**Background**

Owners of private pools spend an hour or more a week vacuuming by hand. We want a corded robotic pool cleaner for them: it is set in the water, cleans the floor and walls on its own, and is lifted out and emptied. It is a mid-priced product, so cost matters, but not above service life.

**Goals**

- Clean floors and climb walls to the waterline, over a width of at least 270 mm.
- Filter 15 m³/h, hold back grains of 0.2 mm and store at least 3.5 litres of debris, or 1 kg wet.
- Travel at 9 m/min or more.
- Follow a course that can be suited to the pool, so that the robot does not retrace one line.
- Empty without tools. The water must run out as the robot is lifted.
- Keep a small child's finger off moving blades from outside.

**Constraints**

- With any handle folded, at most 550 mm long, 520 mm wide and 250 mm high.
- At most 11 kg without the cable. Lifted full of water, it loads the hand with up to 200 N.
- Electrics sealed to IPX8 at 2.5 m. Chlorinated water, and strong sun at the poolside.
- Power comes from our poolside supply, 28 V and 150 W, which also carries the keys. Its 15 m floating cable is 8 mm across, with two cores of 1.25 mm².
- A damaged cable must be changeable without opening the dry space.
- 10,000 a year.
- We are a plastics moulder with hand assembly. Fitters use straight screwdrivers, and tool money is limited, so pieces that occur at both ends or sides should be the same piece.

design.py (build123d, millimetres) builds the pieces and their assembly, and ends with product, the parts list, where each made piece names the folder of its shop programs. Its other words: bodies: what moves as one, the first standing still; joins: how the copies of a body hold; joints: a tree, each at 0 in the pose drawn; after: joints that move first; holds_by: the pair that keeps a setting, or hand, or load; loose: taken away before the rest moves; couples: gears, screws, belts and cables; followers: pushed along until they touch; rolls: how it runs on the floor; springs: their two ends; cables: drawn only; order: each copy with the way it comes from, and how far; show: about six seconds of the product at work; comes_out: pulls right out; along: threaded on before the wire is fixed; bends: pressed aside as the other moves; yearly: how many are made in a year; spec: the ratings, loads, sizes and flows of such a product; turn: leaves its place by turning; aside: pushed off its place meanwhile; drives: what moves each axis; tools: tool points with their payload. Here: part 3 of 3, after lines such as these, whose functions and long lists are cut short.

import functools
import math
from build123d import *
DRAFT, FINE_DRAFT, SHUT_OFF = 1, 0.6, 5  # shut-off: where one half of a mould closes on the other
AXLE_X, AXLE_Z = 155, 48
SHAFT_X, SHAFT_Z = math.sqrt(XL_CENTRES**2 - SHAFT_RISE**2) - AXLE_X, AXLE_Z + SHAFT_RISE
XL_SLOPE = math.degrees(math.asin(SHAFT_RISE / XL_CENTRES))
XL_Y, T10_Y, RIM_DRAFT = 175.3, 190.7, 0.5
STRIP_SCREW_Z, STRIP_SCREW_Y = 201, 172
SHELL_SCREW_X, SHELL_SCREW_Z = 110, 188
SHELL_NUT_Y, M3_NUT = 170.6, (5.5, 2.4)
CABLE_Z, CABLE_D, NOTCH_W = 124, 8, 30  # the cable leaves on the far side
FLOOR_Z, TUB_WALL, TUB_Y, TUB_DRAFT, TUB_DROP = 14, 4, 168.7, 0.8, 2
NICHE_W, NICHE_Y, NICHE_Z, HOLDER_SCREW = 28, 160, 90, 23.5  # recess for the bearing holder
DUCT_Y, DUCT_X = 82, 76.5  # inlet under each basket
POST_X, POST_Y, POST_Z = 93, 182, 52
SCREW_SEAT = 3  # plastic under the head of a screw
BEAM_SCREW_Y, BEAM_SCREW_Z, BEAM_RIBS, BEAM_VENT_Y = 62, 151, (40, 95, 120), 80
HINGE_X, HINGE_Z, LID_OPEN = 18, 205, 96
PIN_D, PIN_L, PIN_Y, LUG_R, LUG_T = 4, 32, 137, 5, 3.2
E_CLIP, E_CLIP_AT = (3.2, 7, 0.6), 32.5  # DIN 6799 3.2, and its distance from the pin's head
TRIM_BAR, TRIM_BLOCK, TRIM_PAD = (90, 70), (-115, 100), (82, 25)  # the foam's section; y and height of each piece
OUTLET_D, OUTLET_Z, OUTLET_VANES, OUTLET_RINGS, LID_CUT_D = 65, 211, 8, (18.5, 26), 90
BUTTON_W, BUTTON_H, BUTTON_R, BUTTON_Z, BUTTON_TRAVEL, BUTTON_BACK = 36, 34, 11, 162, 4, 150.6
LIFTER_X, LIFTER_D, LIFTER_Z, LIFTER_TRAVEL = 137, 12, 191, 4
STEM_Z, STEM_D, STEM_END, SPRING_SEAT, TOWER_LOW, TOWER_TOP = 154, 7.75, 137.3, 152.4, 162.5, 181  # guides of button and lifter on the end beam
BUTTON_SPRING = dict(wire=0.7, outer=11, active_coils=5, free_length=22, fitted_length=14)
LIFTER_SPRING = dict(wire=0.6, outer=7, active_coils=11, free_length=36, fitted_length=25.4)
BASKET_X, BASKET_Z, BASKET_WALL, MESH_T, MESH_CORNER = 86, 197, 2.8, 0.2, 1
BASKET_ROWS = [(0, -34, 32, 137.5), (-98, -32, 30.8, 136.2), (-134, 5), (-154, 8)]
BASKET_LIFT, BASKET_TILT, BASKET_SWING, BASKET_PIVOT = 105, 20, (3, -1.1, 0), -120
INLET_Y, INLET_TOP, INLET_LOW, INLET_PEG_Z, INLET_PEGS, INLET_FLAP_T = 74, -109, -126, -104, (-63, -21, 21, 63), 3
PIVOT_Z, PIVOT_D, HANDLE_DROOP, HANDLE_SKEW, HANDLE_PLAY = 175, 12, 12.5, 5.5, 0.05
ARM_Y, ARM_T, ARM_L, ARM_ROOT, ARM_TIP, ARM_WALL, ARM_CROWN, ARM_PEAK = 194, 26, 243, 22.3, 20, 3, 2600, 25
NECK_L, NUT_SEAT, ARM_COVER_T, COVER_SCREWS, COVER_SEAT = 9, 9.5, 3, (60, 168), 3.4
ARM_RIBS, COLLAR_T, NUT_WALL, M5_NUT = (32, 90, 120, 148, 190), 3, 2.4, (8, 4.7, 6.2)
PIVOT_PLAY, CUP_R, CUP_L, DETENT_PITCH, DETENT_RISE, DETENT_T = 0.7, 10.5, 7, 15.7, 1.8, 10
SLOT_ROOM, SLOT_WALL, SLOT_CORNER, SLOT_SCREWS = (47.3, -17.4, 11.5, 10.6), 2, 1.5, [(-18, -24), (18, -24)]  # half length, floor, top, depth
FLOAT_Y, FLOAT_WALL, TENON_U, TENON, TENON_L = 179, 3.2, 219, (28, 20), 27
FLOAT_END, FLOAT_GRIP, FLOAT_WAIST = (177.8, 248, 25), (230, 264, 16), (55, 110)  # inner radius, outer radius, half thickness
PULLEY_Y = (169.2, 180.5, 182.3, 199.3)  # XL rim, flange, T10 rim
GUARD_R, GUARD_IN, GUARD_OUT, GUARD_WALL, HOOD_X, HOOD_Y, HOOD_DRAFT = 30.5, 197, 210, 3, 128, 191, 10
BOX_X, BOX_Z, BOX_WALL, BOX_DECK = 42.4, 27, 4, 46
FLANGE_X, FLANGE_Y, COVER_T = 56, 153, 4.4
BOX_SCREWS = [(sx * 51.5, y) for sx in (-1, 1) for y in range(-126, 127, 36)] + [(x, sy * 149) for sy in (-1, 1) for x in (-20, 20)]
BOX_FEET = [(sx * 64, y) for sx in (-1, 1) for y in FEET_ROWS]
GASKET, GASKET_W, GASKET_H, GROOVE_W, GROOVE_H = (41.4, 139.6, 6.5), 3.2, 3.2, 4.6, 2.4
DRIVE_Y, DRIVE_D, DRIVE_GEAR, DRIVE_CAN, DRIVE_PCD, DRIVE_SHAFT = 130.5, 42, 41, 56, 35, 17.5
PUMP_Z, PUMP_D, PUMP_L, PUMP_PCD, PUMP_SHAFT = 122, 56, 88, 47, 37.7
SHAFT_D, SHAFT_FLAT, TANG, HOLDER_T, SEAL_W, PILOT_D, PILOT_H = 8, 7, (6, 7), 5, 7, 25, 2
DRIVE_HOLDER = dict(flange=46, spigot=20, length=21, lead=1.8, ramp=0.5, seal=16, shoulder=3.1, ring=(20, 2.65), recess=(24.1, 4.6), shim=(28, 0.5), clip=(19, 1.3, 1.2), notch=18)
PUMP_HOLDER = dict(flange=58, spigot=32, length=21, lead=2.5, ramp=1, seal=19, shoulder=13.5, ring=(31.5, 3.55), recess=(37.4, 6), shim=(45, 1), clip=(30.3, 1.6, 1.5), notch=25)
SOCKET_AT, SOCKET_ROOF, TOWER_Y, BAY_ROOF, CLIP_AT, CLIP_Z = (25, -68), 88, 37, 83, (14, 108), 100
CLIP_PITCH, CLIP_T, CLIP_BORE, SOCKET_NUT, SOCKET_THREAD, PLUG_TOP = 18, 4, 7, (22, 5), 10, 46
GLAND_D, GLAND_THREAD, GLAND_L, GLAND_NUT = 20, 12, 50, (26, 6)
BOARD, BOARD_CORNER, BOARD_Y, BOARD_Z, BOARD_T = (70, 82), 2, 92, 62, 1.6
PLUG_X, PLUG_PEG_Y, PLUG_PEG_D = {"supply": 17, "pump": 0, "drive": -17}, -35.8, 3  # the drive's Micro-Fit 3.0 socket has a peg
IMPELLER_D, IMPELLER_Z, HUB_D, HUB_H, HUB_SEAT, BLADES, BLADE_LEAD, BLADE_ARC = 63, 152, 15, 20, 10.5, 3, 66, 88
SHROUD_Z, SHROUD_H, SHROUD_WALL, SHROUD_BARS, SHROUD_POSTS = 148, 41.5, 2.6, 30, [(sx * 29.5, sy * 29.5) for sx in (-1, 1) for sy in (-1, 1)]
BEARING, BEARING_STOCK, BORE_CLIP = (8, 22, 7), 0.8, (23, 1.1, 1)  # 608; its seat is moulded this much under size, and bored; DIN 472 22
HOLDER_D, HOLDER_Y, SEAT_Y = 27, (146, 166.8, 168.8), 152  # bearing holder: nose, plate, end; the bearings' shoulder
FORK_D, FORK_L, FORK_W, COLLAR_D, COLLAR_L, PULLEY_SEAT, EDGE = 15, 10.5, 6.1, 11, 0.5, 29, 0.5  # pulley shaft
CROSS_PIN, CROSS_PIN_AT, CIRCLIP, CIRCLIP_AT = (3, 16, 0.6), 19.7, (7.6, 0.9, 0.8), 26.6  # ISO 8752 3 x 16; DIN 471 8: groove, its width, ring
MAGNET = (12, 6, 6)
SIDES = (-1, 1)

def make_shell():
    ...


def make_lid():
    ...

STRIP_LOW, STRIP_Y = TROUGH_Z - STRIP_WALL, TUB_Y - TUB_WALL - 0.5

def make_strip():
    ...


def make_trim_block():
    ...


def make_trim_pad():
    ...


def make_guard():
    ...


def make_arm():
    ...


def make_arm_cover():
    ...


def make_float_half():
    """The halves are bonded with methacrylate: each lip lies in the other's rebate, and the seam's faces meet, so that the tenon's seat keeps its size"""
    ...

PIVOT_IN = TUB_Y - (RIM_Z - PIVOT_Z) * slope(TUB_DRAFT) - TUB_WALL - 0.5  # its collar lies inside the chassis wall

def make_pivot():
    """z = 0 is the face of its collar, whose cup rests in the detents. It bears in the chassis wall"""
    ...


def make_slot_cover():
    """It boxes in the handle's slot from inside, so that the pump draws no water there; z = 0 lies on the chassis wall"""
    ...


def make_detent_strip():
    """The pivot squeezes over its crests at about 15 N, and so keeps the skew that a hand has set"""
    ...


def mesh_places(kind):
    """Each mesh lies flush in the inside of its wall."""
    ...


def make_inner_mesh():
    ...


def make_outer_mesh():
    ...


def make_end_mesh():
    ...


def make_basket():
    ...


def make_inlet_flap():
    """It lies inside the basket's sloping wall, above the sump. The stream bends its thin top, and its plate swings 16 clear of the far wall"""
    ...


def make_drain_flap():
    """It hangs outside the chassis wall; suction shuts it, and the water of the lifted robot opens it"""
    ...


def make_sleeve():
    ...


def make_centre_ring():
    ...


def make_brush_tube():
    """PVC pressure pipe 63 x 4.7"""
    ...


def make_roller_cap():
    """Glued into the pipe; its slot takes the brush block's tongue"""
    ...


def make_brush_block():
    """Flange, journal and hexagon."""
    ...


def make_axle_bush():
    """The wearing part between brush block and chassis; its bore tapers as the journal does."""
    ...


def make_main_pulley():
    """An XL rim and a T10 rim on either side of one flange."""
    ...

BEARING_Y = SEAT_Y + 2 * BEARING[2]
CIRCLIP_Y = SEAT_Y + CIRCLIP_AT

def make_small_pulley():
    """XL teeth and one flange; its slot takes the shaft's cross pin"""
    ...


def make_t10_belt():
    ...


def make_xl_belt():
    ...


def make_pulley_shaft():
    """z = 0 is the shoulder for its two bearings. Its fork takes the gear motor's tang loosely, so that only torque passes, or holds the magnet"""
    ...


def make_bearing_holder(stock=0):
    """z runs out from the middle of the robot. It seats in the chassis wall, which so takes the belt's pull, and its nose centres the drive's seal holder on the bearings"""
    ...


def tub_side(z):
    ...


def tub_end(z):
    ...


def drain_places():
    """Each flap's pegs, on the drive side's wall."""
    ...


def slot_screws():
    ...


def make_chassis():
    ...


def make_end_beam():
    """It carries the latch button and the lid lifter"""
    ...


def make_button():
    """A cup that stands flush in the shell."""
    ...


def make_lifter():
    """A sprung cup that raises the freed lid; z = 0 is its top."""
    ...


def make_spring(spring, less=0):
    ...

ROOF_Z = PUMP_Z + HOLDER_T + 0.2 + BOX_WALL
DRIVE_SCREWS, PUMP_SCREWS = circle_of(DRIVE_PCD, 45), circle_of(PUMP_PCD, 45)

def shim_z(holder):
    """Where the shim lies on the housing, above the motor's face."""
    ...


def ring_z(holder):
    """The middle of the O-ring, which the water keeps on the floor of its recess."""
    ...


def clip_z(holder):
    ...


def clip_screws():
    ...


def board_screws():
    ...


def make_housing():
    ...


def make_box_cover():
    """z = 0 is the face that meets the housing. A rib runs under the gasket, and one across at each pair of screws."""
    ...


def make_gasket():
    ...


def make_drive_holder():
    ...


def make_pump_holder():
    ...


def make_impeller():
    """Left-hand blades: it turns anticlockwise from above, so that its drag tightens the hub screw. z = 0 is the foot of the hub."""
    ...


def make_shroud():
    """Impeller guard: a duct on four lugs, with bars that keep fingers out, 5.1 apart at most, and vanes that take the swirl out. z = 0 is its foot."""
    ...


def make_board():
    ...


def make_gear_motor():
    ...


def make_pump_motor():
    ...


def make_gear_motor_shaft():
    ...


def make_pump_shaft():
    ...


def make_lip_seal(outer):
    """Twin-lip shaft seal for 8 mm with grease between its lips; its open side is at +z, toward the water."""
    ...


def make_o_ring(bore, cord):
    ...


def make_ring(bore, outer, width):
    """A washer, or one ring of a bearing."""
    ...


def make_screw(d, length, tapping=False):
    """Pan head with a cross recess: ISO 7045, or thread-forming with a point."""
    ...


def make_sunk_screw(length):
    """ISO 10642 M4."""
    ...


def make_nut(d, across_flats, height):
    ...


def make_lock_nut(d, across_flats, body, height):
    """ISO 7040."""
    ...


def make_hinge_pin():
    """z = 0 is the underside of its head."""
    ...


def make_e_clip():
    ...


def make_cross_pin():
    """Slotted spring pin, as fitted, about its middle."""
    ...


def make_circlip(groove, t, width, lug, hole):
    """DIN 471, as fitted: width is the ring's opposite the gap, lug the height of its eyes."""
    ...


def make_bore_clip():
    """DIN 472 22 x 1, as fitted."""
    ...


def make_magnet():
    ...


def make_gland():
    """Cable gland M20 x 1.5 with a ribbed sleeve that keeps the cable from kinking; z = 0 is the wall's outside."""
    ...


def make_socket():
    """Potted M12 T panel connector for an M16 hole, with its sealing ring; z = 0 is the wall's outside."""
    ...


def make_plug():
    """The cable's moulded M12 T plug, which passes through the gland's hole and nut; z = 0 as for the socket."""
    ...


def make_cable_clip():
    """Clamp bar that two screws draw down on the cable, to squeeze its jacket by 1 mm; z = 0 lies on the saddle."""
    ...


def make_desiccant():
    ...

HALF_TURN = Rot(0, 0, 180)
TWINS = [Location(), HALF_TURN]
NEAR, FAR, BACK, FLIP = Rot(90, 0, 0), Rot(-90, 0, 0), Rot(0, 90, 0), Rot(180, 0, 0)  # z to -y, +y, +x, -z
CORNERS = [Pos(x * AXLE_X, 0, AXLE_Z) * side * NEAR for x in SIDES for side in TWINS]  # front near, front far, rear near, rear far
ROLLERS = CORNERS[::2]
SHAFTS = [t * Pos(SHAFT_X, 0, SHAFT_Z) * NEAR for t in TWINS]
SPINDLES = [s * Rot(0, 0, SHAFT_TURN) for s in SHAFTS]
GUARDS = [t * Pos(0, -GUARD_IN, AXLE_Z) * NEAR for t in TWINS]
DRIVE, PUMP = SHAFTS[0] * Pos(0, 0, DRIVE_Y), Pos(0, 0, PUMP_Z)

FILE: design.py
HANDLE = Pos(0, 0, PIVOT_Z) * Rot(0, HANDLE_DROOP, 0)
ARMS = [HANDLE * side * Pos(0, 0, ARM_Y) for side in (NEAR, FAR)]
LIDS = [Pos(-HINGE_X, 0, HINGE_Z) * Rot(0, LID_OPEN, 0) * Pos(HINGE_X, 0, -HINGE_Z), HALF_TURN]
BASKET_POLE = (-BASKET_X, 0, BASKET_Z + BASKET_LIFT + BASKET_PIVOT)
BASKETS = [Location(BASKET_POLE, BASKET_SWING, BASKET_TILT) * Pos(0, 0, -BASKET_PIVOT), HALF_TURN * Pos(-BASKET_X, 0, BASKET_Z)]
SOCKET, GLAND = Pos(*SOCKET_AT, SOCKET_ROOF), Pos(-SHAFT_X, tub_side(CABLE_Z), CABLE_Z) * Rot(-90 - TUB_DRAFT, 0, 0)
SLOT_COVER = HALF_TURN * Pos(0, tub_side(PIVOT_Z) - TUB_WALL, PIVOT_Z) * Rot(90 - TUB_DRAFT, 0, 0)
BUTTON_SEAT = (-SPRING_SEAT - BUTTON_SPRING["fitted_length"], 0, STEM_Z)
LIFTER_SEAT = (-LIFTER_X, 0, TOWER_LOW + 0.1)
HINGE_PINS = [p * Pos(-HINGE_X, 0, HINGE_Z) * side * Pos(0, 0, PIN_Y + PIN_L / 2 + 0.1) for p in LIDS for side in (NEAR, FAR)]
MOTOR_SCREWS = [motor * Pos(u, v, HOLDER_T - 0.02) for motor, screws in ((DRIVE, DRIVE_SCREWS), (PUMP, PUMP_SCREWS)) for u, v in screws]
BEARINGS = [p * Pos(0, 0, SEAT_Y + k * BEARING[2]) for p in SHAFTS for k in (0, 1)]
STEM_ENDS = [t * Pos(-STEM_END, 0, STEM_Z) * BACK for t in TWINS]

if __name__ == "__main__":
    lid, guard, arm, arm_cover, float_half, pivot = make_lid(), make_guard(), make_arm(), make_arm_cover(), make_float_half(), make_pivot()
    basket, inner_mesh, outer_mesh, end_mesh = make_basket(), make_inner_mesh(), make_outer_mesh(), make_end_mesh()
    inlet_flap, drain_flap, end_beam, button, lifter = make_inlet_flap(), make_drain_flap(), make_end_beam(), make_button(), make_lifter()
    brush_tube, roller_cap, sleeve, centre_ring, brush_block = make_brush_tube(), make_roller_cap(), make_sleeve(), make_centre_ring(), make_brush_block()
    main_pulley, small_pulley, t10_belt, xl_belt = make_main_pulley(), make_small_pulley(), make_t10_belt(), make_xl_belt()
    pulley_shaft, bearing_holder, button_spring = make_pulley_shaft(), make_bearing_holder(), make_spring(BUTTON_SPRING)
    inner_ring, outer_ring = make_ring(BEARING[0], 12.5, BEARING[2]), make_ring(13, *BEARING[1:])
    hinge_pin, axle_bush, bore_clip = make_hinge_pin(), make_axle_bush(), make_bore_clip()
    small_screw, screw, stout_screw, axle_screw = make_screw(2.9, 9.5, True), make_screw(3.5, 13, True), make_screw(4.2, 13, True), make_screw(4.8, 50, True)
    motor_screw, hub_screw, float_screw, pivot_bolt = make_sunk_screw(12), make_screw(4, 8), make_screw(5, 12), make_screw(6, 50)
    button_washer, float_nut, pivot_nut = make_ring(4.3, 9, 0.8), make_lock_nut(5, *M5_NUT), make_lock_nut(6, 10, 5.2, 7)
    shell_screw, shell_nut = make_screw(3, 10), make_nut(3, *M3_NUT)
    e_clip, cross_pin, circlip = make_e_clip(), make_cross_pin(), make_circlip(CIRCLIP[0], CIRCLIP[2], 1.5, 3.2, 1.2)
    assembly = Compound(children=[
        make_chassis(),  # Chassis-1
        make_shell(),  # Shell-1
        make_strip(),  # Centre strip-1
        *[p * lid for p in LIDS],  # Lid
        *[p * hinge_pin for p in HINGE_PINS],  # Hinge pin
        *[p * Pos(0, 0, -E_CLIP_AT - E_CLIP[2]) * Rot(0, 0, -90) * e_clip for p in HINGE_PINS],  # Hinge clip
        Pos(0, TRIM_BLOCK[0], STRIP_LOW) * make_trim_block(),  # Trim block-1
        Pos(0, TRIM_PAD[0], STRIP_LOW) * make_trim_pad(),  # Trim pad-1
        *[p * guard for p in GUARDS],  # Side guard
        *[t * end_beam for t in TWINS],  # End beam
        *[t * button for t in TWINS],  # Latch button
        *[t * Pos(BUTTON_SEAT) * BACK * button_spring for t in TWINS],  # Button spring
        *[p * button_washer for p in STEM_ENDS],  # Button washer
        *[p * Pos(0, 0, 0.8) * screw for p in STEM_ENDS],  # Button screw
        *[t * Pos(-LIFTER_X, 0, LIFTER_Z - down) * lifter for t, down in zip(TWINS, (0, LIFTER_TRAVEL))],  # Lid lifter
        Pos(LIFTER_SEAT) * make_spring(LIFTER_SPRING),  # Front lifter spring-1
        HALF_TURN * Pos(LIFTER_SEAT) * make_spring(LIFTER_SPRING, LIFTER_TRAVEL),  # Rear lifter spring-1
        *[p * basket for p in BASKETS],  # Basket

        *[p * m * inner_mesh for p in BASKETS for m in mesh_places("inner")],  # Inner mesh
        *[p * m * outer_mesh for p in BASKETS for m in mesh_places("outer")],  # Outer mesh
        *[p * m * end_mesh for p in BASKETS for m in mesh_places("end")],  # End mesh
        *[p * inlet_flap for p in BASKETS],  # Inlet flap
        *[t * p * drain_flap for t in TWINS for p in drain_places()],  # Drain flap
        *[p * arm for p in ARMS],  # Handle arm
        *[p * arm_cover for p in ARMS],  # Arm cover
        *[HANDLE * p * float_half for p in (Location(), FLIP)],  # Float half
        *[p * Pos(0, 0, PIVOT_IN - ARM_Y) * pivot for p in ARMS],  # Handle pivot
        SLOT_COVER * make_slot_cover(),  # Slot cover-1
        SLOT_COVER * Pos(0, 0, SLOT_ROOM[3] - DETENT_T) * make_detent_strip(),  # Detent strip-1
        *[Pos(x, TUB_WALL + SCREW_SEAT - 0.38 - tub_side(z), z) * FAR * screw for x, z in slot_screws()],  # Slot cover screw
        *[p * Pos(0, 0, PIVOT_IN - ARM_Y - COLLAR_T) * FLIP * pivot_bolt for p in ARMS],  # Pivot bolt
        *[p * Pos(0, 0, NUT_SEAT) * Rot(0, 0, 30) * pivot_nut for p in ARMS],  # Pivot nut
        *[p * Pos(TENON_U, 0, ARM_WALL - TENON_L) * float_screw for p in ARMS],  # Float screw
        *[p * Pos(TENON_U, 0, -TENON_L - NUT_WALL) * FLIP * Rot(0, 0, 30) * float_nut for p in ARMS],  # Float nut
        *[p * brush_tube for p in ROLLERS],  # Brush tube
        *[p * centre_ring for p in ROLLERS],  # Centre ring
        *[p * roller_cap for p in CORNERS],  # Roller cap
        *[p * sleeve for p in CORNERS],  # Brush sleeve
        *[p * brush_block for p in CORNERS],  # Brush block
        *[p * axle_bush for p in CORNERS],  # Axle bush
        *[p * main_pulley for p in CORNERS],  # Main pulley
        *[p * Pos(0, 0, PULLEY_Y[1] + SCREW_SEAT) * axle_screw for p in CORNERS],  # Axle screw
        *[t * CORNERS[0] * Pos(0, 0, T10_Y) * t10_belt for t in TWINS],  # T10 belt
        *[t * CORNERS[0] * Pos(0, 0, XL_Y) * Rot(0, 0, XL_SLOPE) * xl_belt for t in TWINS],  # XL belt
        *[p * small_pulley for p in SPINDLES],  # Small pulley
        *[p * Pos(0, 0, SEAT_Y) * pulley_shaft for p in SPINDLES],  # Pulley shaft
        *[p * Pos(0, 0, SEAT_Y + CROSS_PIN_AT) * BACK * cross_pin for p in SPINDLES],  # Cross pin
        *[p * Pos(0, 0, CIRCLIP_Y) * circlip for p in SPINDLES],  # Circlip
        SPINDLES[1] * Pos(0, 0, SEAT_Y - FORK_L + TANG[1] - MAGNET[2]) * make_magnet(),  # Sensor magnet-1
        *[p * inner_ring for p in BEARINGS],  # Bearing inner ring
        *[p * outer_ring for p in BEARINGS],  # Bearing outer ring
        *[p * bearing_holder for p in SHAFTS],  # Bearing holder
        *[p * Pos(0, 0, BEARING_Y) * bore_clip for p in SHAFTS],  # Bearing circlip
        make_housing(),  # Motor housing-1
        Pos(0, 0, BOX_Z) * make_box_cover(),  # Housing cover-1
        Pos(0, 0, BOX_Z - GROOVE_H) * make_gasket(),  # Gasket-1
        Pos(BOX_X - BOX_WALL, BOARD_Y, BOX_Z) * Rot(0, -90 - FINE_DRAFT, 0) * Pos(18, 0) * Rot(0, 0, 90) * make_desiccant(),  # Desiccant bag-1
        DRIVE * make_gear_motor(),  # Gear motor-1
        SPINDLES[0] * Pos(0, 0, DRIVE_Y) * make_gear_motor_shaft(),  # Gear motor shaft-1
        DRIVE * make_drive_holder(),  # Drive seal holder-1
        DRIVE * Pos(0, 0, DRIVE_HOLDER["shoulder"]) * make_lip_seal(DRIVE_HOLDER["seal"]),  # Drive lip seal-1
        DRIVE * Pos(0, 0, ring_z(DRIVE_HOLDER)) * make_o_ring(*DRIVE_HOLDER["ring"]),  # Drive O-ring-1
        DRIVE * Pos(0, 0, shim_z(DRIVE_HOLDER)) * make_ring(DRIVE_HOLDER["spigot"] + 0.1, *DRIVE_HOLDER["shim"]),  # Drive shim-1
        DRIVE * Pos(0, 0, clip_z(DRIVE_HOLDER)) * make_circlip(*DRIVE_HOLDER["clip"][::2], 2.6, 4, 2),  # Drive circlip-1
        PUMP * make_pump_motor(),  # Pump motor-1
        PUMP * make_pump_shaft(),  # Pump motor shaft-1
        PUMP * make_pump_holder(),  # Pump seal holder-1
        PUMP * Pos(0, 0, PUMP_HOLDER["shoulder"]) * make_lip_seal(PUMP_HOLDER["seal"]),  # Pump lip seal-1
        PUMP * Pos(0, 0, ring_z(PUMP_HOLDER)) * make_o_ring(*PUMP_HOLDER["ring"]),  # Pump O-ring-1
        PUMP * Pos(0, 0, shim_z(PUMP_HOLDER)) * make_ring(PUMP_HOLDER["spigot"] + 0.1, *PUMP_HOLDER["shim"]),  # Pump shim-1
        PUMP * Pos(0, 0, clip_z(PUMP_HOLDER)) * make_circlip(*PUMP_HOLDER["clip"][::2], 3.6, 5.2, 2.5),  # Pump circlip-1
        *[p * motor_screw for p in MOTOR_SCREWS],  # Motor screw
        Pos(0, 0, IMPELLER_Z) * make_impeller(),  # Impeller-1
        Pos(0, 0, SHROUD_Z) * make_shroud(),  # Impeller guard-1
        Pos(0, 0, IMPELLER_Z + HUB_SEAT) * hub_screw,  # Hub screw-1
        Pos(0, BOARD_Y, BOARD_Z) * make_board(),  # Control board-1
        SOCKET * make_socket(),  # Cable socket-1
        SOCKET * Pos(0, 0, -BOX_WALL - SOCKET_NUT[1]) * Rot(0, 0, 30) * make_nut(16, *SOCKET_NUT),  # Socket nut-1
        SOCKET * make_plug(),  # Cable plug-1
        GLAND * make_gland(),  # Cable gland-1
        GLAND * Pos(0, 0, -TUB_WALL - GLAND_NUT[1]) * make_nut(GLAND_D, *GLAND_NUT),  # Gland locknut-1
        Pos(*CLIP_AT, CLIP_Z) * make_cable_clip(),  # Cable clip-1
        *[Pos(x, y, BOX_Z - COVER_T) * FLIP * screw for x, y in BOX_SCREWS],  # Cover screw
        *[Pos(x, y, SHROUD_Z + SCREW_SEAT) * screw for x, y in SHROUD_POSTS],  # Impeller guard screw
        *[Pos(x, y, CLIP_Z + CLIP_T) * screw for x, y in clip_screws()],  # Clip screw
        *[Pos(x, y, BOARD_Z) * FLIP * small_screw for x, y in board_screws()],  # Board screw
        *[Pos(x, y, BOX_Z + BOX_WALL) * stout_screw for x, y in BOX_FEET],  # Unit screw
        *[p * Pos(0, s * HOLDER_SCREW, HOLDER_Y[2]) * small_screw for p in SHAFTS for s in SIDES],  # Holder screw
        *[p * Pos(s * POST_X, POST_Z - AXLE_Z, POST_Y - GUARD_IN + SCREW_SEAT) * stout_screw for p in GUARDS for s in SIDES],  # Guard screw
        *[t * Pos(TUB_WALL - tub_end(BEAM_SCREW_Z), s * BEAM_SCREW_Y, BEAM_SCREW_Z) * BACK * screw for t in TWINS for s in SIDES],  # Beam screw
        *[t * Pos(s * SHELL_SCREW_X, TUB_WALL - tub_side(SHELL_SCREW_Z), SHELL_SCREW_Z) * FAR * shell_screw for t in TWINS for s in SIDES],  # Shell screw
        *[t * Pos(s * SHELL_SCREW_X, -SHELL_NUT_Y, SHELL_SCREW_Z) * NEAR * Rot(0, 0, 30) * shell_nut for t in TWINS for s in SIDES],  # Shell nut
        *[t * Pos(0, -STRIP_SCREW_Y, STRIP_SCREW_Z) * NEAR * screw for t in TWINS],  # Strip screw
        *[p * Pos(u, 0, COVER_SEAT) * FLIP * screw for p in ARMS for u in COVER_SCREWS],  # Arm screw
    ])


def copies(name, *numbers):
    return [f"{name}-{n}" for n in numbers]


def made(name, material, finish, **words):
    return {name: {"folder": name.lower().replace(" ", "_"), "material": material, "finish": finish, **words}}


def bought(names, what, **words):
    return {name: {"bought": what, **words} for name in names.split(", ")}


def tapped(places, start, end):
    return [{"male": False, "d": 4, "pitch": 0.7, "from": [*p, start], "to": [*p, end]} for p in places]


def thread(male, d, pitch, start, end):
    return {"male": male, "d": d, "pitch": pitch, "from": [0, 0, start], "to": [0, 0, end]}


def put(what, way=None, travel=40):
    what = [what] if isinstance(what, str) else what
    return {"put": what, "from": way, "travel": travel} if way else {"put": what}


def toward(place, way=(0, 0, 1)):
    return [round(v, 5) for v in (place * Pos(way)).position - place.position]


def hinge(name, at, axis, **words):
    return {"name": name, "type": "hinge", "on": "frame", "moves": name, "at": at, "axis": axis, **words}


def lead(colour, *points, d=2.2):
    """A wire inside the sealed unit, 2.2 across for 1.25 mm2 and 1.8 for 0.75; each point's way is from the one before to the one after."""
    ways = [[b - a for a, b in zip(points[max(k - 1, 0)], points[min(k + 1, len(points) - 1)])] for k in range(len(points))]
    return {"d": d, "finish": f"{colour} plastic", "through": [["frame", list(p), w] for p, w in zip(points, ways)]}


BLUE, GREY, BLACK, CREAM, MESH = "#2a6fd6 plastic", "#82837e plastic", "#141414 plastic", "#e6e0b8 plastic", "translucent white plastic"
X, Y, Z = [1, 0, 0], [0, 1, 0], [0, 0, 1]
UP, DOWN = Z, [0, 0, -1]
OUT, ENDS = ([0, -1, 0], Y), ([-1, 0, 0], X)  # near and far side; front and rear
MESH_WAYS = [(-2, 0, 0), (2, 0, 0), (0, 2, 0), (0, -2, 0)]
SPRINGY = dict(material="stainless spring steel 301", finish="stainless steel")
STAINLESS = dict(material="stainless steel 316", finish="stainless steel")
GEAR_MOTOR = "planetary gear motor 42 mm, 24 V, 1.6 A, 71:1, 60 rpm, 3 N m, with thermal protector 100 C, hard-chromed stainless shaft"
PUMP_MOTOR = "brushed DC motor 56 mm, 24 V, 3.3 A, 59 W, 2800 rpm, 0.2 N m, with thermal protector 100 C, hard-chromed stainless shaft"
PLUG_Y, PLUG_Z = BOARD_Y - BOARD[1] / 2 + 9, BOARD_Z + BOARD_T + 4


def brush(k):
    ends = (2 * k - 1, 2 * k)
    return [f"Brush tube-{k}", f"Centre ring-{k}", *[c for name in ("Roller cap", "Brush sleeve", "Brush block", "Main pulley", "Axle screw") for c in copies(name, *ends)]]


def spindle(k):
    return [*[f"{name}-{k}" for name in ("Pulley shaft", "Cross pin", "Small pulley", "Circlip")], *copies("Bearing inner ring", 2 * k - 1, 2 * k)]


def meshes(k):
    return [f"Inner mesh-{k}", f"Outer mesh-{k}", *copies("End mesh", 2 * k - 1, 2 * k)]


def motor_steps(name, motor, way, screws, path):
    """The holder is screwed to its motor on the bench; O-ring, shim and circlip follow from outside the housing."""
    return [{"group": name, "steps": [put(f"{name} seal holder-1"), put(f"{name} lip seal-1", way, 25), put([f"{motor}-1", f"{motor} shaft-1"], [-v for v in way], 50), put(copies("Motor screw", *screws), way, 20)]},
            {"put": [f"@{name}"], "path": path}, *[put(f"{name} {piece}-1", way, 32) for piece in ("O-ring", "shim", "circlip")]]


def roller_steps(k):
    steps = [put(f"Brush tube-{k}"), put(f"Centre ring-{k}", Y, 170)]
    for n, way in zip((2 * k - 1, 2 * k), OUT):
        steps += [put(f"Roller cap-{n}", way, 20), put(f"Brush sleeve-{n}", way, 140)]
    bushes = [put(f"Axle bush-{n}", way, 20) for n, way in zip((2 * k - 1, 2 * k), OUT)]
    blocks = [put(f"Brush block-{n}", way, 35) for n, way in zip((2 * k - 1, 2 * k), OUT[::-1])]
    return [*bushes, *blocks, {"group": f"roller {k}", "steps": steps}, put(f"@roller {k}", ENDS[k - 1], 90)]


def shaft_steps(k, *more):
    way, rings = OUT[k - 1], [[f"Bearing inner ring-{n}", f"Bearing outer ring-{n}"] for n in (2 * k - 1, 2 * k)]
    steps = [put(f"Bearing holder-{k}"), *[put(pair, way, 25) for pair in rings], put(f"Bearing circlip-{k}", way, 10), put(f"Pulley shaft-{k}", OUT[2 - k], 45), put(f"Cross pin-{k}", toward(SPINDLES[k - 1], X), 25)]
    return [{"group": f"shaft {k}", "steps": [*steps, *more]}, put(f"@shaft {k}", way, 40), put(copies("Holder screw", 2 * k - 1, 2 * k), way, 15)]


def side_steps(k):
    """The XL belt goes on together with its two pulleys; the T10 belt slides on over the open ends."""
    way, (belted, other) = OUT[k - 1], ((1, 3), (4, 2))[k - 1]
    return [{"group": f"belt {k}", "steps": [put(f"XL belt-{k}"), put(f"Small pulley-{k}", way, 20), put(f"Main pulley-{belted}", way, 20)]}, put(f"@belt {k}", way, 20),
            put(f"Circlip-{k}", way, 10), put(f"Main pulley-{other}", way, 20), put(copies("Axle screw", k, k + 2), way, 70),
            put(f"T10 belt-{k}", way, 20), put(f"Side guard-{k}", way, 35), put(copies("Guard screw", 2 * k - 1, 2 * k), way, 45)]


def latch_steps(k):
    way, back, spring = ENDS[k - 1], ENDS[2 - k], ("Front", "Rear")[k - 1] + " lifter spring-1"
    return [{"group": f"lifter {k}", "steps": [put(f"Lid lifter-{k}"), put(spring, DOWN, 15)]},
            {"group": f"button {k}", "steps": [put(f"Latch button-{k}"), put(f"Button spring-{k}", back, 30)]},
            {"group": f"beam {k}", "steps": [put(f"End beam-{k}"), put(f"@lifter {k}", back, 25), put(f"@button {k}", way, 20), put(f"Button washer-{k}", back, 12), put(f"Button screw-{k}", back, 20)]},
            put(f"@beam {k}", way, 20), put(copies("Beam screw", 2 * k - 1, 2 * k), back, 20)]


def pressed(k):
    return {f"{name}-{k}": [v * BUTTON_TRAVEL for v in ENDS[2 - k]] for name in ("Latch button", "Button washer", "Button screw")}


def arm_steps(k):
    way, back = OUT[k - 1], OUT[2 - k]
    return [put(f"Handle arm-{k}", way, 20), put(f"Float screw-{k}", way, 50), put(f"Arm cover-{k}", way, 30), put(copies("Arm screw", 2 * k - 1, 2 * k), back, 20)]


product = {
    "name": "Robotic pool cleaner",
    "yearly": 10000,
    "pieces": {
        **made("Chassis", "ABS", BLACK), **made("Shell", "ASA", BLUE), **made("Centre strip", "ASA", BLUE), **made("Lid", "ASA", BLUE),
        **made("Side guard", "ASA", GREY), **made("End beam", "ABS", BLACK), **made("Latch button", "ASA", BLUE), **made("Lid lifter", "acetal (POM)", BLACK),
        # Front and rear lifter spring are one part, at its two fitted lengths
        **made("Button spring", "stainless steel 304", "stainless steel"), **made("Front lifter spring", "stainless steel 304", "stainless steel"),
        **made("Rear lifter spring", "stainless steel 304", "stainless steel"),
        **made("Basket", "PP", "#f0eee6 plastic"), **made("Inner mesh", "fabric", "clear"), **made("Outer mesh", "fabric", MESH), **made("End mesh", "fabric", MESH),
        **made("Inlet flap", "silicone", "#dcdcd8 rubber"), **made("Drain flap", "rubber EPDM", "black rubber"),
        **made("Handle arm", "ASA", BLUE), **made("Arm cover", "ASA", BLUE), **made("Float half", "ASA", GREY), **made("Handle pivot", "acetal (POM)", BLACK),
        **made("Brush tube", "PVC", GREY), **made("Centre ring", "ASA", "#8f8e8a plastic"), **made("Roller cap", "PVC", BLACK), **made("Brush sleeve", "rubber EPDM", "black rubber"),
        **made("Brush block", "acetal (POM)", CREAM), **made("Main pulley", "acetal (POM)", CREAM), **made("Small pulley", "acetal (POM)", CREAM),
        **made("Pulley shaft", "stainless steel 316", "stainless steel"), **made("Axle bush", "HDPE", BLACK),
        **made("Slot cover", "ABS", BLACK), **made("Detent strip", "rubber EPDM", "black rubber"),
        **made("Bearing holder", "acetal (POM)", BLACK), **made("Trim block", "foam", "black foam"), **made("Trim pad", "foam", "black foam"),
        **made("Motor housing", "PC-ABS", BLACK), **made("Housing cover", "PP-GF30", BLACK), **made("Gasket", "rubber EPDM", "black rubber"),
        **made("Drive seal holder", "aluminium 6061-T6", "dark grey anodised aluminium"), **made("Pump seal holder", "aluminium 6061-T6", "dark grey anodised aluminium"),
        **made("Impeller", "PA6-GF30", CREAM), **made("Impeller guard", "ABS", BLACK), **made("Control board", "FR4", "green plastic"),
        **bought("T10 belt", "timing belt T10, 16 wide, endless, 780 long, 78 teeth, polyurethane", material="rubber", finish="#dcd98e rubber", grams=60, flexible=True),
        **bought("XL belt", "timing belt 162 XL, 9.5 wide, endless, 411.5 long, 81 teeth, polyurethane with aramid cords", material="rubber", finish="#cdbf6e rubber", grams=9, flexible=True),
        **bought("Gear motor", GEAR_MOTOR, material="steel and zinc", finish="zinc steel", grams=590, threads=tapped(DRIVE_SCREWS, 0, -8)),
        **bought("Gear motor shaft", GEAR_MOTOR, grams=14, **STAINLESS),
        **bought("Pump motor", PUMP_MOTOR, material="steel and copper", finish="black paint", grams=950, threads=tapped(PUMP_SCREWS, 0, -8)),
        **bought("Pump motor shaft", PUMP_MOTOR, grams=24, threads=tapped([(0, 0)], PUMP_SHAFT, PUMP_SHAFT - 10), **STAINLESS),
        **bought("Drive lip seal", "rotary shaft seal 8 x 16 x 7, twin lip, greased, nbr, stainless spring", material="rubber NBR", finish="black rubber", grams=2),
        **bought("Pump lip seal", "rotary shaft seal 8 x 19 x 7, twin lip, greased, nbr, stainless spring", material="rubber NBR", finish="black rubber", grams=3),
        **bought("Drive O-ring", "ORING 20x2.65"), **bought("Pump O-ring", "ORING 31.5x3.55"),
        **bought("Drive shim", "shim ring DIN 988 20 x 28 x 0.5, stainless", grams=1.2, **STAINLESS), **bought("Pump shim", "shim ring DIN 988 32 x 45 x 1, stainless", grams=6.2, **STAINLESS),
        **bought("Drive circlip", "shaft circlip DIN 471 20 x 1.2, groove 19 x 1.3, stainless", grams=1.4, flexible=True, **SPRINGY),
        **bought("Pump circlip", "shaft circlip DIN 471 32 x 1.5, groove 30.3 x 1.6, stainless", grams=3.8, flexible=True, **SPRINGY),
        **bought("Bearing circlip", "bore circlip DIN 472 22 x 1, groove 23 x 1.1, stainless", grams=1.1, flexible=True, **SPRINGY),
        # The bearings are hardened stainless ones with two rubber seals (S608-2RS), which are not drawn
        **bought("Bearing inner ring, Bearing outer ring", "BEARING 608", material="stainless steel 420", finish="stainless steel"),
        **bought("Sensor magnet", "block magnet 12 x 6 x 6, magnetised along its length, epoxy coated", material="NdFeB", finish="black paint", grams=3.2),
        **bought("Cable socket", "circular connector M12 T, panel, front mount M16 x 1.5, potted leads, 63 V, 12 A, IP68", grams=20, threads=[thread(True, 16, 1.5, 0, -SOCKET_THREAD), thread(True, 12, 1, 14, 5)], **STAINLESS),
        **bought("Socket nut", "locknut M16 x 1.5, nylon", material="pa6", finish="light grey plastic", grams=1.3, threads=[thread(False, 16, 1.5, 0, SOCKET_NUT[1])]),
        **bought("Cable plug", "circular cable plug M12 T, straight, moulded on, 63 V, 12 A, IP68", material="TPU and stainless steel", finish="black plastic", grams=14, threads=[thread(False, 12, 1, 6, 14)]),
        **bought("Cable gland", "nylon cable gland M20 x 1.5 with bend protection, thread 12 long, for 8 mm cable", material="pa6", finish="light grey plastic", grams=14, threads=[thread(True, GLAND_D, 1.5, 0, -GLAND_THREAD)]),
        **bought("Gland locknut", "locknut M20 x 1.5, nylon", material="pa6", finish="light grey plastic", grams=1.9, threads=[thread(False, GLAND_D, 1.5, 0, GLAND_NUT[1])]),
        **bought("Cable clip", "strain relief clamp bar for 8 mm cable, holes 18 apart, glass-filled nylon", material="pa6", finish="black plastic", grams=1),
        **bought("Desiccant bag", "silica gel bag 10 g", material="paper", finish="#c9a56a paint", grams=10),
        **bought("Hinge pin", "headed pin 4 x 35 with a groove for an E-clip", grams=3.7, **STAINLESS), **bought("Hinge clip", "DIN6799 3.2", **STAINLESS),
        **bought("Cross pin", "slotted spring pin ISO 8752 3 x 16, heavy duty, stainless", grams=0.5, flexible=True, **SPRINGY),
        **bought("Circlip", "shaft circlip DIN 471 8 x 0.8, groove 7.6 x 0.9, stainless", grams=0.2, flexible=True, **SPRINGY),
        # Motor, hub and shell screws come with a nylon locking patch (DIN 267-28), which is not drawn
        **bought("Pivot bolt", "ISO7045 M6x50", **STAINLESS), **bought("Pivot nut", "ISO7040 M6", **STAINLESS),
        **bought("Float screw", "ISO7045 M5x12", **STAINLESS), **bought("Float nut", "ISO7040 M5", **STAINLESS),
        **bought("Motor screw", "ISO10642 M4x12", **STAINLESS), **bought("Hub screw", "ISO7045 M4x8", **STAINLESS),
        **bought("Axle screw", "TAPPING 4.8x50", **STAINLESS), **bought("Unit screw, Guard screw", "TAPPING 4.2x13", **STAINLESS),
        **bought("Cover screw, Impeller guard screw, Clip screw, Beam screw, Strip screw, Arm screw, Button screw, Slot cover screw", "TAPPING 3.5x13", **STAINLESS),
        **bought("Button washer", "ISO7089 M4", **STAINLESS),
        **bought("Board screw, Holder screw", "TAPPING 2.9x9.5", **STAINLESS),
        **bought("Shell screw", "ISO7045 M3x10", **STAINLESS), **bought("Shell nut", "ISO4032 M3", **STAINLESS),
    },
    "bodies": {
        "frame": ["Chassis-1"],
        "drive": ["Gear motor shaft-1", *spindle(1)], "idler": ["Sensor magnet-1", *spindle(2)],
        "front brush": brush(1), "rear brush": brush(2),
        "pump": ["Pump motor shaft-1", "Impeller-1", "Hub screw-1"],
        "handle": [*[c for name in ("Handle arm", "Arm cover", "Float half", "Handle pivot", "Pivot bolt", "Pivot nut", "Float screw", "Float nut") for c in copies(name, 1, 2)], *copies("Arm screw", 1, 2, 3, 4)],
        "front lid": ["Lid-1", *copies("Hinge pin", 1, 2), *copies("Hinge clip", 1, 2)], "rear lid": ["Lid-2", *copies("Hinge pin", 3, 4), *copies("Hinge clip", 3, 4)],
        "front button": ["Latch button-1", "Button washer-1", "Button screw-1"], "rear button": ["Latch button-2", "Button washer-2", "Button screw-2"],
        "front lifter": ["Lid lifter-1"], "rear lifter": ["Lid lifter-2"],
        "front basket": ["Basket-1", "Inlet flap-1", *meshes(1)], "rear basket": ["Basket-2", "Inlet flap-2", *meshes(2)],
    },
    "joins": [
        *[[mesh, f"Basket-{k}", "overmould"] for k in (1, 2) for mesh in meshes(k)],
        *[[f"Inlet flap-{k}", f"Basket-{k}", "snap"] for k in (1, 2)], *[[flap, "Chassis-1", "snap"] for flap in copies("Drain flap", *range(1, 9))],
        *[[f"Cross pin-{k}", f"Pulley shaft-{k}", "press"] for k in (1, 2)], ["Sensor magnet-1", "Pulley shaft-2", "glue"],
        ["Trim block-1", "Centre strip-1", "glue"], ["Trim pad-1", "Centre strip-1", "glue"],
        *[[f"Roller cap-{n}", f"Brush tube-{(n + 1) // 2}", "glue"] for n in range(1, 5)], *[[f"Brush sleeve-{n}", f"Brush tube-{(n + 1) // 2}", "press"] for n in range(1, 5)],
        *[[bush, "Chassis-1", "press"] for bush in copies("Axle bush", 1, 2, 3, 4)],
        ["Float half-1", "Float half-2", "glue"],
        *[[nut, "Shell-1", "snap"] for nut in copies("Shell nut", 1, 2, 3, 4)],
        ["Desiccant bag-1", "Motor housing-1", "glue"],
        ["Drive lip seal-1", "Drive seal holder-1", "press"], ["Pump lip seal-1", "Pump seal holder-1", "press"],
    ],
    "joints": [
        hinge("drive", [SHAFT_X, -NICHE_Y, SHAFT_Z], Y), hinge("idler", [-SHAFT_X, NICHE_Y, SHAFT_Z], Y),
        hinge("front brush", [-AXLE_X, 0, AXLE_Z], Y), hinge("rear brush", [AXLE_X, 0, AXLE_Z], Y), hinge("pump", [0, 0, PUMP_Z], Z),
        # The handle swings, and skews as its near pivot slides in the slot from detent to detent; lean is only that slot's play
        {"name": "handle", "type": "ball", "on": "frame", "moves": "handle", "at": [0, PIVOT_IN + 1, PIVOT_Z], "axis": Y, "holds_by": "hand",
         "range": {"turn": [-180 - 2 * HANDLE_DROOP, 0], "tilt": [-HANDLE_SKEW, HANDLE_SKEW], "lean": [-HANDLE_PLAY, HANDLE_PLAY]},
         "after": {"front basket.turn": -BASKET_TILT, "front basket.slide": -BASKET_LIFT, "front lid": -LID_OPEN, "handle.turn": -90 - HANDLE_DROOP}},
        # A shut lid is held by its button's catch, and an open one leans past centre on the strip; only between them does a hand hold it
        hinge("front lid", [-HINGE_X, 0, HINGE_Z], Y, range=[-LID_OPEN, 0], holds_by="hand", after={"front basket.turn": -BASKET_TILT, "front basket.slide": -BASKET_LIFT, "front button": BUTTON_TRAVEL}),
        hinge("rear lid", [HINGE_X, 0, HINGE_Z], OUT[0], range=[0, LID_OPEN], holds_by="hand", after={"rear button": BUTTON_TRAVEL}),
        *[{"name": f"{end} button", "type": "slide", "on": "frame", "moves": f"{end} button", "at": [s * BUTTON_BACK, 0, STEM_Z], "axis": [-s, 0, 0], "range": [0, BUTTON_TRAVEL]} for end, s in zip(("front", "rear"), SIDES)],
        *[{"name": f"{end} lifter", "type": "slide", "on": "frame", "moves": f"{end} lifter", "at": [s * LIFTER_X, 0, TOWER_TOP], "axis": Z, "range": [down - LIFTER_TRAVEL, down]} for end, s, down in zip(("front", "rear"), SIDES, (0, LIFTER_TRAVEL))],
        {"name": "front basket", "type": "turn-slide", "on": "frame", "moves": "front basket", "at": list(BASKET_POLE), "axis": Z, "about": list(BASKET_SWING), "comes_out": True, "loose": True,
         "range": {"slide": [-BASKET_LIFT, 60], "turn": [-BASKET_TILT, 0]}, "after": {"front basket.turn": -BASKET_TILT}},
        {"name": "rear basket", "type": "slide", "on": "frame", "moves": "rear basket", "at": [BASKET_X, 0, BASKET_Z], "axis": Z, "range": [0, 170], "comes_out": True, "holds_by": "hand", "after": {"rear button": BUTTON_TRAVEL, "rear lid": LID_OPEN}},
    ],
    "couples": [
        {"follows": "front brush", "drive": "drive", "between": ["Main pulley-1", "Small pulley-1"], "belt": "XL belt-1"},
        {"follows": "rear brush", "drive": "front brush", "between": ["Main pulley-3", "Main pulley-1"], "belt": "T10 belt-1"},
        {"follows": "rear brush", "drive": "front brush", "between": ["Main pulley-4", "Main pulley-2"], "belt": "T10 belt-2"},
        {"follows": "idler", "drive": "rear brush", "between": ["Small pulley-2", "Main pulley-4"], "belt": "XL belt-2"},
    ],
    "followers": [{"joint": f"{end} lifter", "between": [f"Lid lifter-{k}", f"Lid-{k}"], "toward": 1} for k, end in ((1, "front"), (2, "rear"))],
    "bends": [["Detent strip-1", "Handle pivot-1"]],
    "springs": [
        *[{"copy": f"Button spring-{k}", "from": ["frame", [s * SPRING_SEAT, 0, BUTTON_SEAT[2]]], "to": [f"{end} button", [-s * BUTTON_SEAT[0], 0, BUTTON_SEAT[2]]]} for k, end, s in zip((1, 2), ("front", "rear"), SIDES)],
        *[{"copy": f"{end.title()} lifter spring-1", "from": ["frame", [s * LIFTER_X, 0, LIFTER_SEAT[2]]], "to": [f"{end} lifter", [s * LIFTER_X, 0, LIFTER_SEAT[2] + LIFTER_SPRING["fitted_length"] - down]]} for end, s, down in zip(("front", "rear"), SIDES, (0, LIFTER_TRAVEL))],
    ],
    "rolls": {"along": X, "wheels": [["front brush", "Brush sleeve-1", "Brush sleeve-2"], ["rear brush", "Brush sleeve-3", "Brush sleeve-4"]], "driven_by": "front brush"},
    "drives": [
        {"joint": "drive", "by": ["Gear motor-1", "Gear motor shaft-1"], "rated": 2.5, "peak": 3, "speed": 330},  # the XL belt's rating, and the current limit
        {"joint": "pump", "by": ["Pump motor-1", "Pump motor shaft-1"], "rated": 0.2, "peak": 0.236, "speed": 16800},
    ],
    # Supply: one rail of 28 V, 5.4 A from the poolside supply (left out; its key is the stop), by the floating cable, 2 x 1.25 mm2, through the wet plug to J1 (XT30, 15 A) and a 6.3 A fuse.
    # The supply cuts out on overload, and each motor's own thermal protector opens if it is stalled with its driver stuck on.
    # On the board: 5 V, 15 mA (78M05) for the gate driver; from it 3.3 V, 12 mA (AMS1117) for controller, gyroscope, Hall sensor and current amplifier.
    # Pump motor, 24 V by PWM, 3.3 A, held to 3.9 A: low-side MOSFET with freewheel diode, shunt and amplifier (INA180); plug J2 (JST VH, 10 A); two wires of 1.25 mm2.
    # Gear motor, 24 V by PWM, 1.4 A, held to 1.6 A: H-bridge DRV8871 with its current limit; plug J3 (Micro-Fit 3.0, 5 A); two wires of 0.75 mm2.
    # Travel sensor: linear Hall sensor on the board's far edge, which reads 5 mT through the housing's wall; no cable. No brakes, no fan.
    # Each pair ends in a keyed plug that fits only its own socket; the plugs are not drawn
    "cables": [
        {"d": CABLE_D, "finish": "#2a6fd6 rubber", "through": [
            ["frame", [*SOCKET_AT, SOCKET_ROOF + 30], Z], ["frame", [*SOCKET_AT, SOCKET_ROOF + PLUG_TOP], Z], ["frame", [38, -40, 169], [0.45, 1, 0.2]], ["frame", [46, 0, 167], [0, 1, -0.3]], ["frame", [40, 45, 140], [-0.35, 1, -0.9]],
            *[["frame", [CLIP_AT[0], CLIP_AT[1] + s * 5, CLIP_Z], Y] for s in SIDES], ["frame", [-SHAFT_X, 154, CABLE_Z], Y], ["frame", [-SHAFT_X, TUB_Y + GLAND_L, CABLE_Z + 0.7], Y], ["frame", [40, 305, 60], [0.4, 1, -1]], ["frame", [110, 420, CABLE_D / 2], [0.7, 1, 0]]]},
        *[lead(colour, (SOCKET_AT[0] + 1.6 * s, SOCKET_AT[1], SOCKET_ROOF + 3 - SOCKET_THREAD), (SOCKET_AT[0] + 3 + 1.6 * s, SOCKET_AT[1], 58), (33.5 + 1.3 * s, -52, 38), (33.5 + 1.3 * s, -20, 38), (33.5 + 1.3 * s, 22, 38), (25 + 2 * s, 40, 50), (PLUG_X["supply"] + 2 * s, 41, PLUG_Z - 4), (PLUG_X["supply"] + 2 * s, PLUG_Y, PLUG_Z)) for s, colour in zip(SIDES, ("blue", "brown"))],
        *[lead(colour, (6 * s, PUMP_D / 2 + 5, PUMP_Z - PUMP_L + 6.4), (5 * s, 42, 47), (2 * s, 41, PLUG_Z - 4), (2 * s, PLUG_Y, PLUG_Z)) for s, colour in zip(SIDES, ("red", "black"))],
        *[lead(colour, (SHAFT_X, 5 + DRIVE_GEAR + DRIVE_CAN - DRIVE_Y, SHAFT_Z + 14 * s), (-24 - 2 * s, -25, SHAFT_Z - 3 + 13 * s), (-31.5 - 1.3 * s, -17, 44 + 3 * s), (-33.5 - 1.3 * s, -5, 38), (-33.5 - 1.3 * s, 22, 38), (-25 - 2 * s, 40, 50), (PLUG_X["drive"] - 2 * s, 41, PLUG_Z - 4), (PLUG_X["drive"] - 1.5 * s, PLUG_Y, PLUG_Z), d=1.8) for s, colour in zip(SIDES, ("white", "black"))],
    ],
    "order": [
        put("Chassis-1"), put(copies("Drain flap", 1, 2, 3, 4), OUT[0], 10), put(copies("Drain flap", 5, 6, 7, 8), OUT[1], 10),
        {"group": "unit", "steps": [
            put("Motor housing-1"),
            *motor_steps("Drive", "Gear motor", OUT[0], (1, 2, 3, 4), [[0, 21, 0], [0, 0, -80]]), *motor_steps("Pump", "Pump motor", UP, (5, 6, 7, 8), [[0, 0, -145]]),
            put("Socket nut-1", DOWN, 80), put("Cable socket-1", UP, 15), put("Control board-1", DOWN, 45), put(copies("Board screw", 1, 2, 3, 4), DOWN, 50),
            {"put": ["Desiccant bag-1"], "path": [[-5, 0, 0], [0, 0, -45]]},
            {"group": "cover", "steps": [put("Housing cover-1"), put("Gasket-1", UP, 10)]}, put("@cover", DOWN, 20), put(copies("Cover screw", *range(1, len(BOX_SCREWS) + 1)), DOWN, 20)]},
        put("@unit", UP, 200), *shaft_steps(1), *shaft_steps(2, put("Sensor magnet-1", OUT[0], 15)), put(copies("Unit screw", *range(1, 7)), UP, 20),
        *roller_steps(1), *roller_steps(2), *side_steps(1), *side_steps(2), *latch_steps(1), *latch_steps(2),
        {"group": "shell", "steps": [put("Shell-1"), put(copies("Shell nut", 1, 2, 3, 4), DOWN, 10)]},
        # The shell's sloping ends push both buttons in as it comes down
        {**put("@shell", UP, 140), "aside": {**pressed(1), **pressed(2)}},
        put(copies("Shell screw", 1, 2), Y, 15), put(copies("Shell screw", 3, 4), OUT[0], 15),
        {"group": "handle", "steps": [put("Float half-2"), put(copies("Float nut", 1, 2), toward(HANDLE), 15), put("Float half-1", toward(HANDLE), 15), *arm_steps(1), *arm_steps(2)]}, put("@handle", UP, 110),

        *[step for k in (1, 2) for step in (put(f"Handle pivot-{k}", OUT[2 - k], 35), put(f"Pivot nut-{k}", OUT[k - 1], 20), put(f"Pivot bolt-{k}", OUT[2 - k], 55))],
        {"group": "slot cover", "steps": [put("Slot cover-1"), put("Detent strip-1", OUT[0], 15)]}, put("@slot cover", Y, 20), {"put": copies("Slot cover screw", 1, 2), "path": [[0, 30, 0], [0, 0, 70]]},
        # Impeller, guard and cable come only now, so that a straight driver has had the tub's whole width
        put("Impeller-1", UP, 20), put("Hub screw-1", UP, 15), put("Impeller guard-1", UP, 30), put(copies("Impeller guard screw", 1, 2, 3, 4), UP, 55),
        put("Cable gland-1", Y, 40), put("Gland locknut-1", OUT[0], 12), put("Cable plug-1", UP, 15), put("Cable clip-1", UP, 15), put(copies("Clip screw", 1, 2), UP, 20),
        *[{"group": f"basket {k}", "steps": [put(f"Basket-{k}"), *[{"put": [mesh], "path": [toward(BASKETS[k - 1], way), toward(BASKETS[k - 1], (0, 0, 160))]} for mesh, way in zip(meshes(k), MESH_WAYS)], {"put": [f"Inlet flap-{k}"], "path": [toward(BASKETS[k - 1], (9, 0, 0)), toward(BASKETS[k - 1], (0, 0, 160))]}]} for k in (1, 2)],
        {"group": "top", "steps": [put("Centre strip-1"), put("@basket 2", UP, 180), put("Lid-1", UP, 30), put("Lid-2", UP, 30), put(copies("Hinge pin", 1, 4), OUT[0], 50), put(copies("Hinge pin", 2, 3), Y, 50),
                                   *[put(f"Hinge clip-{n}", toward(place, (-1, 0, 0)), 7) for n, place in enumerate(HINGE_PINS, 1)], put(["Trim block-1", "Trim pad-1"], DOWN, 10)]},
        {**put("@top", UP, 180), "aside": pressed(2)}, put("Strip screw-1", OUT[0], 20), put("Strip screw-2", Y, 20), put("@basket 1", UP, 130),
    ],
    "show": [
        {"move": {"front basket.turn": -BASKET_TILT}, "seconds": 0.5}, {"move": {"front basket.slide": -BASKET_LIFT}, "seconds": 0.7},
        {"move": {"front lid": -LID_OPEN, "front button": BUTTON_TRAVEL}, "seconds": 0.8}, {"move": {"front button": 0, "handle.turn": -90 - HANDLE_DROOP}, "seconds": 0.8},
        {"move": {"drive": -600, "pump": 2160}, "seconds": 2, "steady": True}, {"move": {"drive": 0, "pump": 4320}, "seconds": 2, "steady": True},
    ],
    "spec": {
        "size": [470, 440, None], "volts": 28, "watts": 150, "ip": 68,
        "grams": 9700,
        "loads": [{"on": "Float half-1", "newtons": 200, "way": toward(HANDLE, X), "at": list((HANDLE * Pos(FLOAT_GRIP[0], 0, 5)).position)}],  # lifted full of water
        "flows": [
            {"of": "water", "bar": 0.05, "in": [DUCT_X + 11, 0, FLOOR_Z + 2], "out": [DUCT_X + 17, 0, BASKET_Z + INLET_LOW - 6], "bore": 14},
            {"of": "water", "bar": 0.05, "in": [BOX_X + 3, BOARD_Y, ROOF_Z], "out": [OUTLET_D / 3, 4.3, OUTLET_Z - 10], "bore": 3},
        ],
    },
    "tools": [{"on": "Basket-2", "at": [BASKET_X, 0, BASKET_Z + BASKET_ROWS[1][0]], "payload_kg": 1}],
}
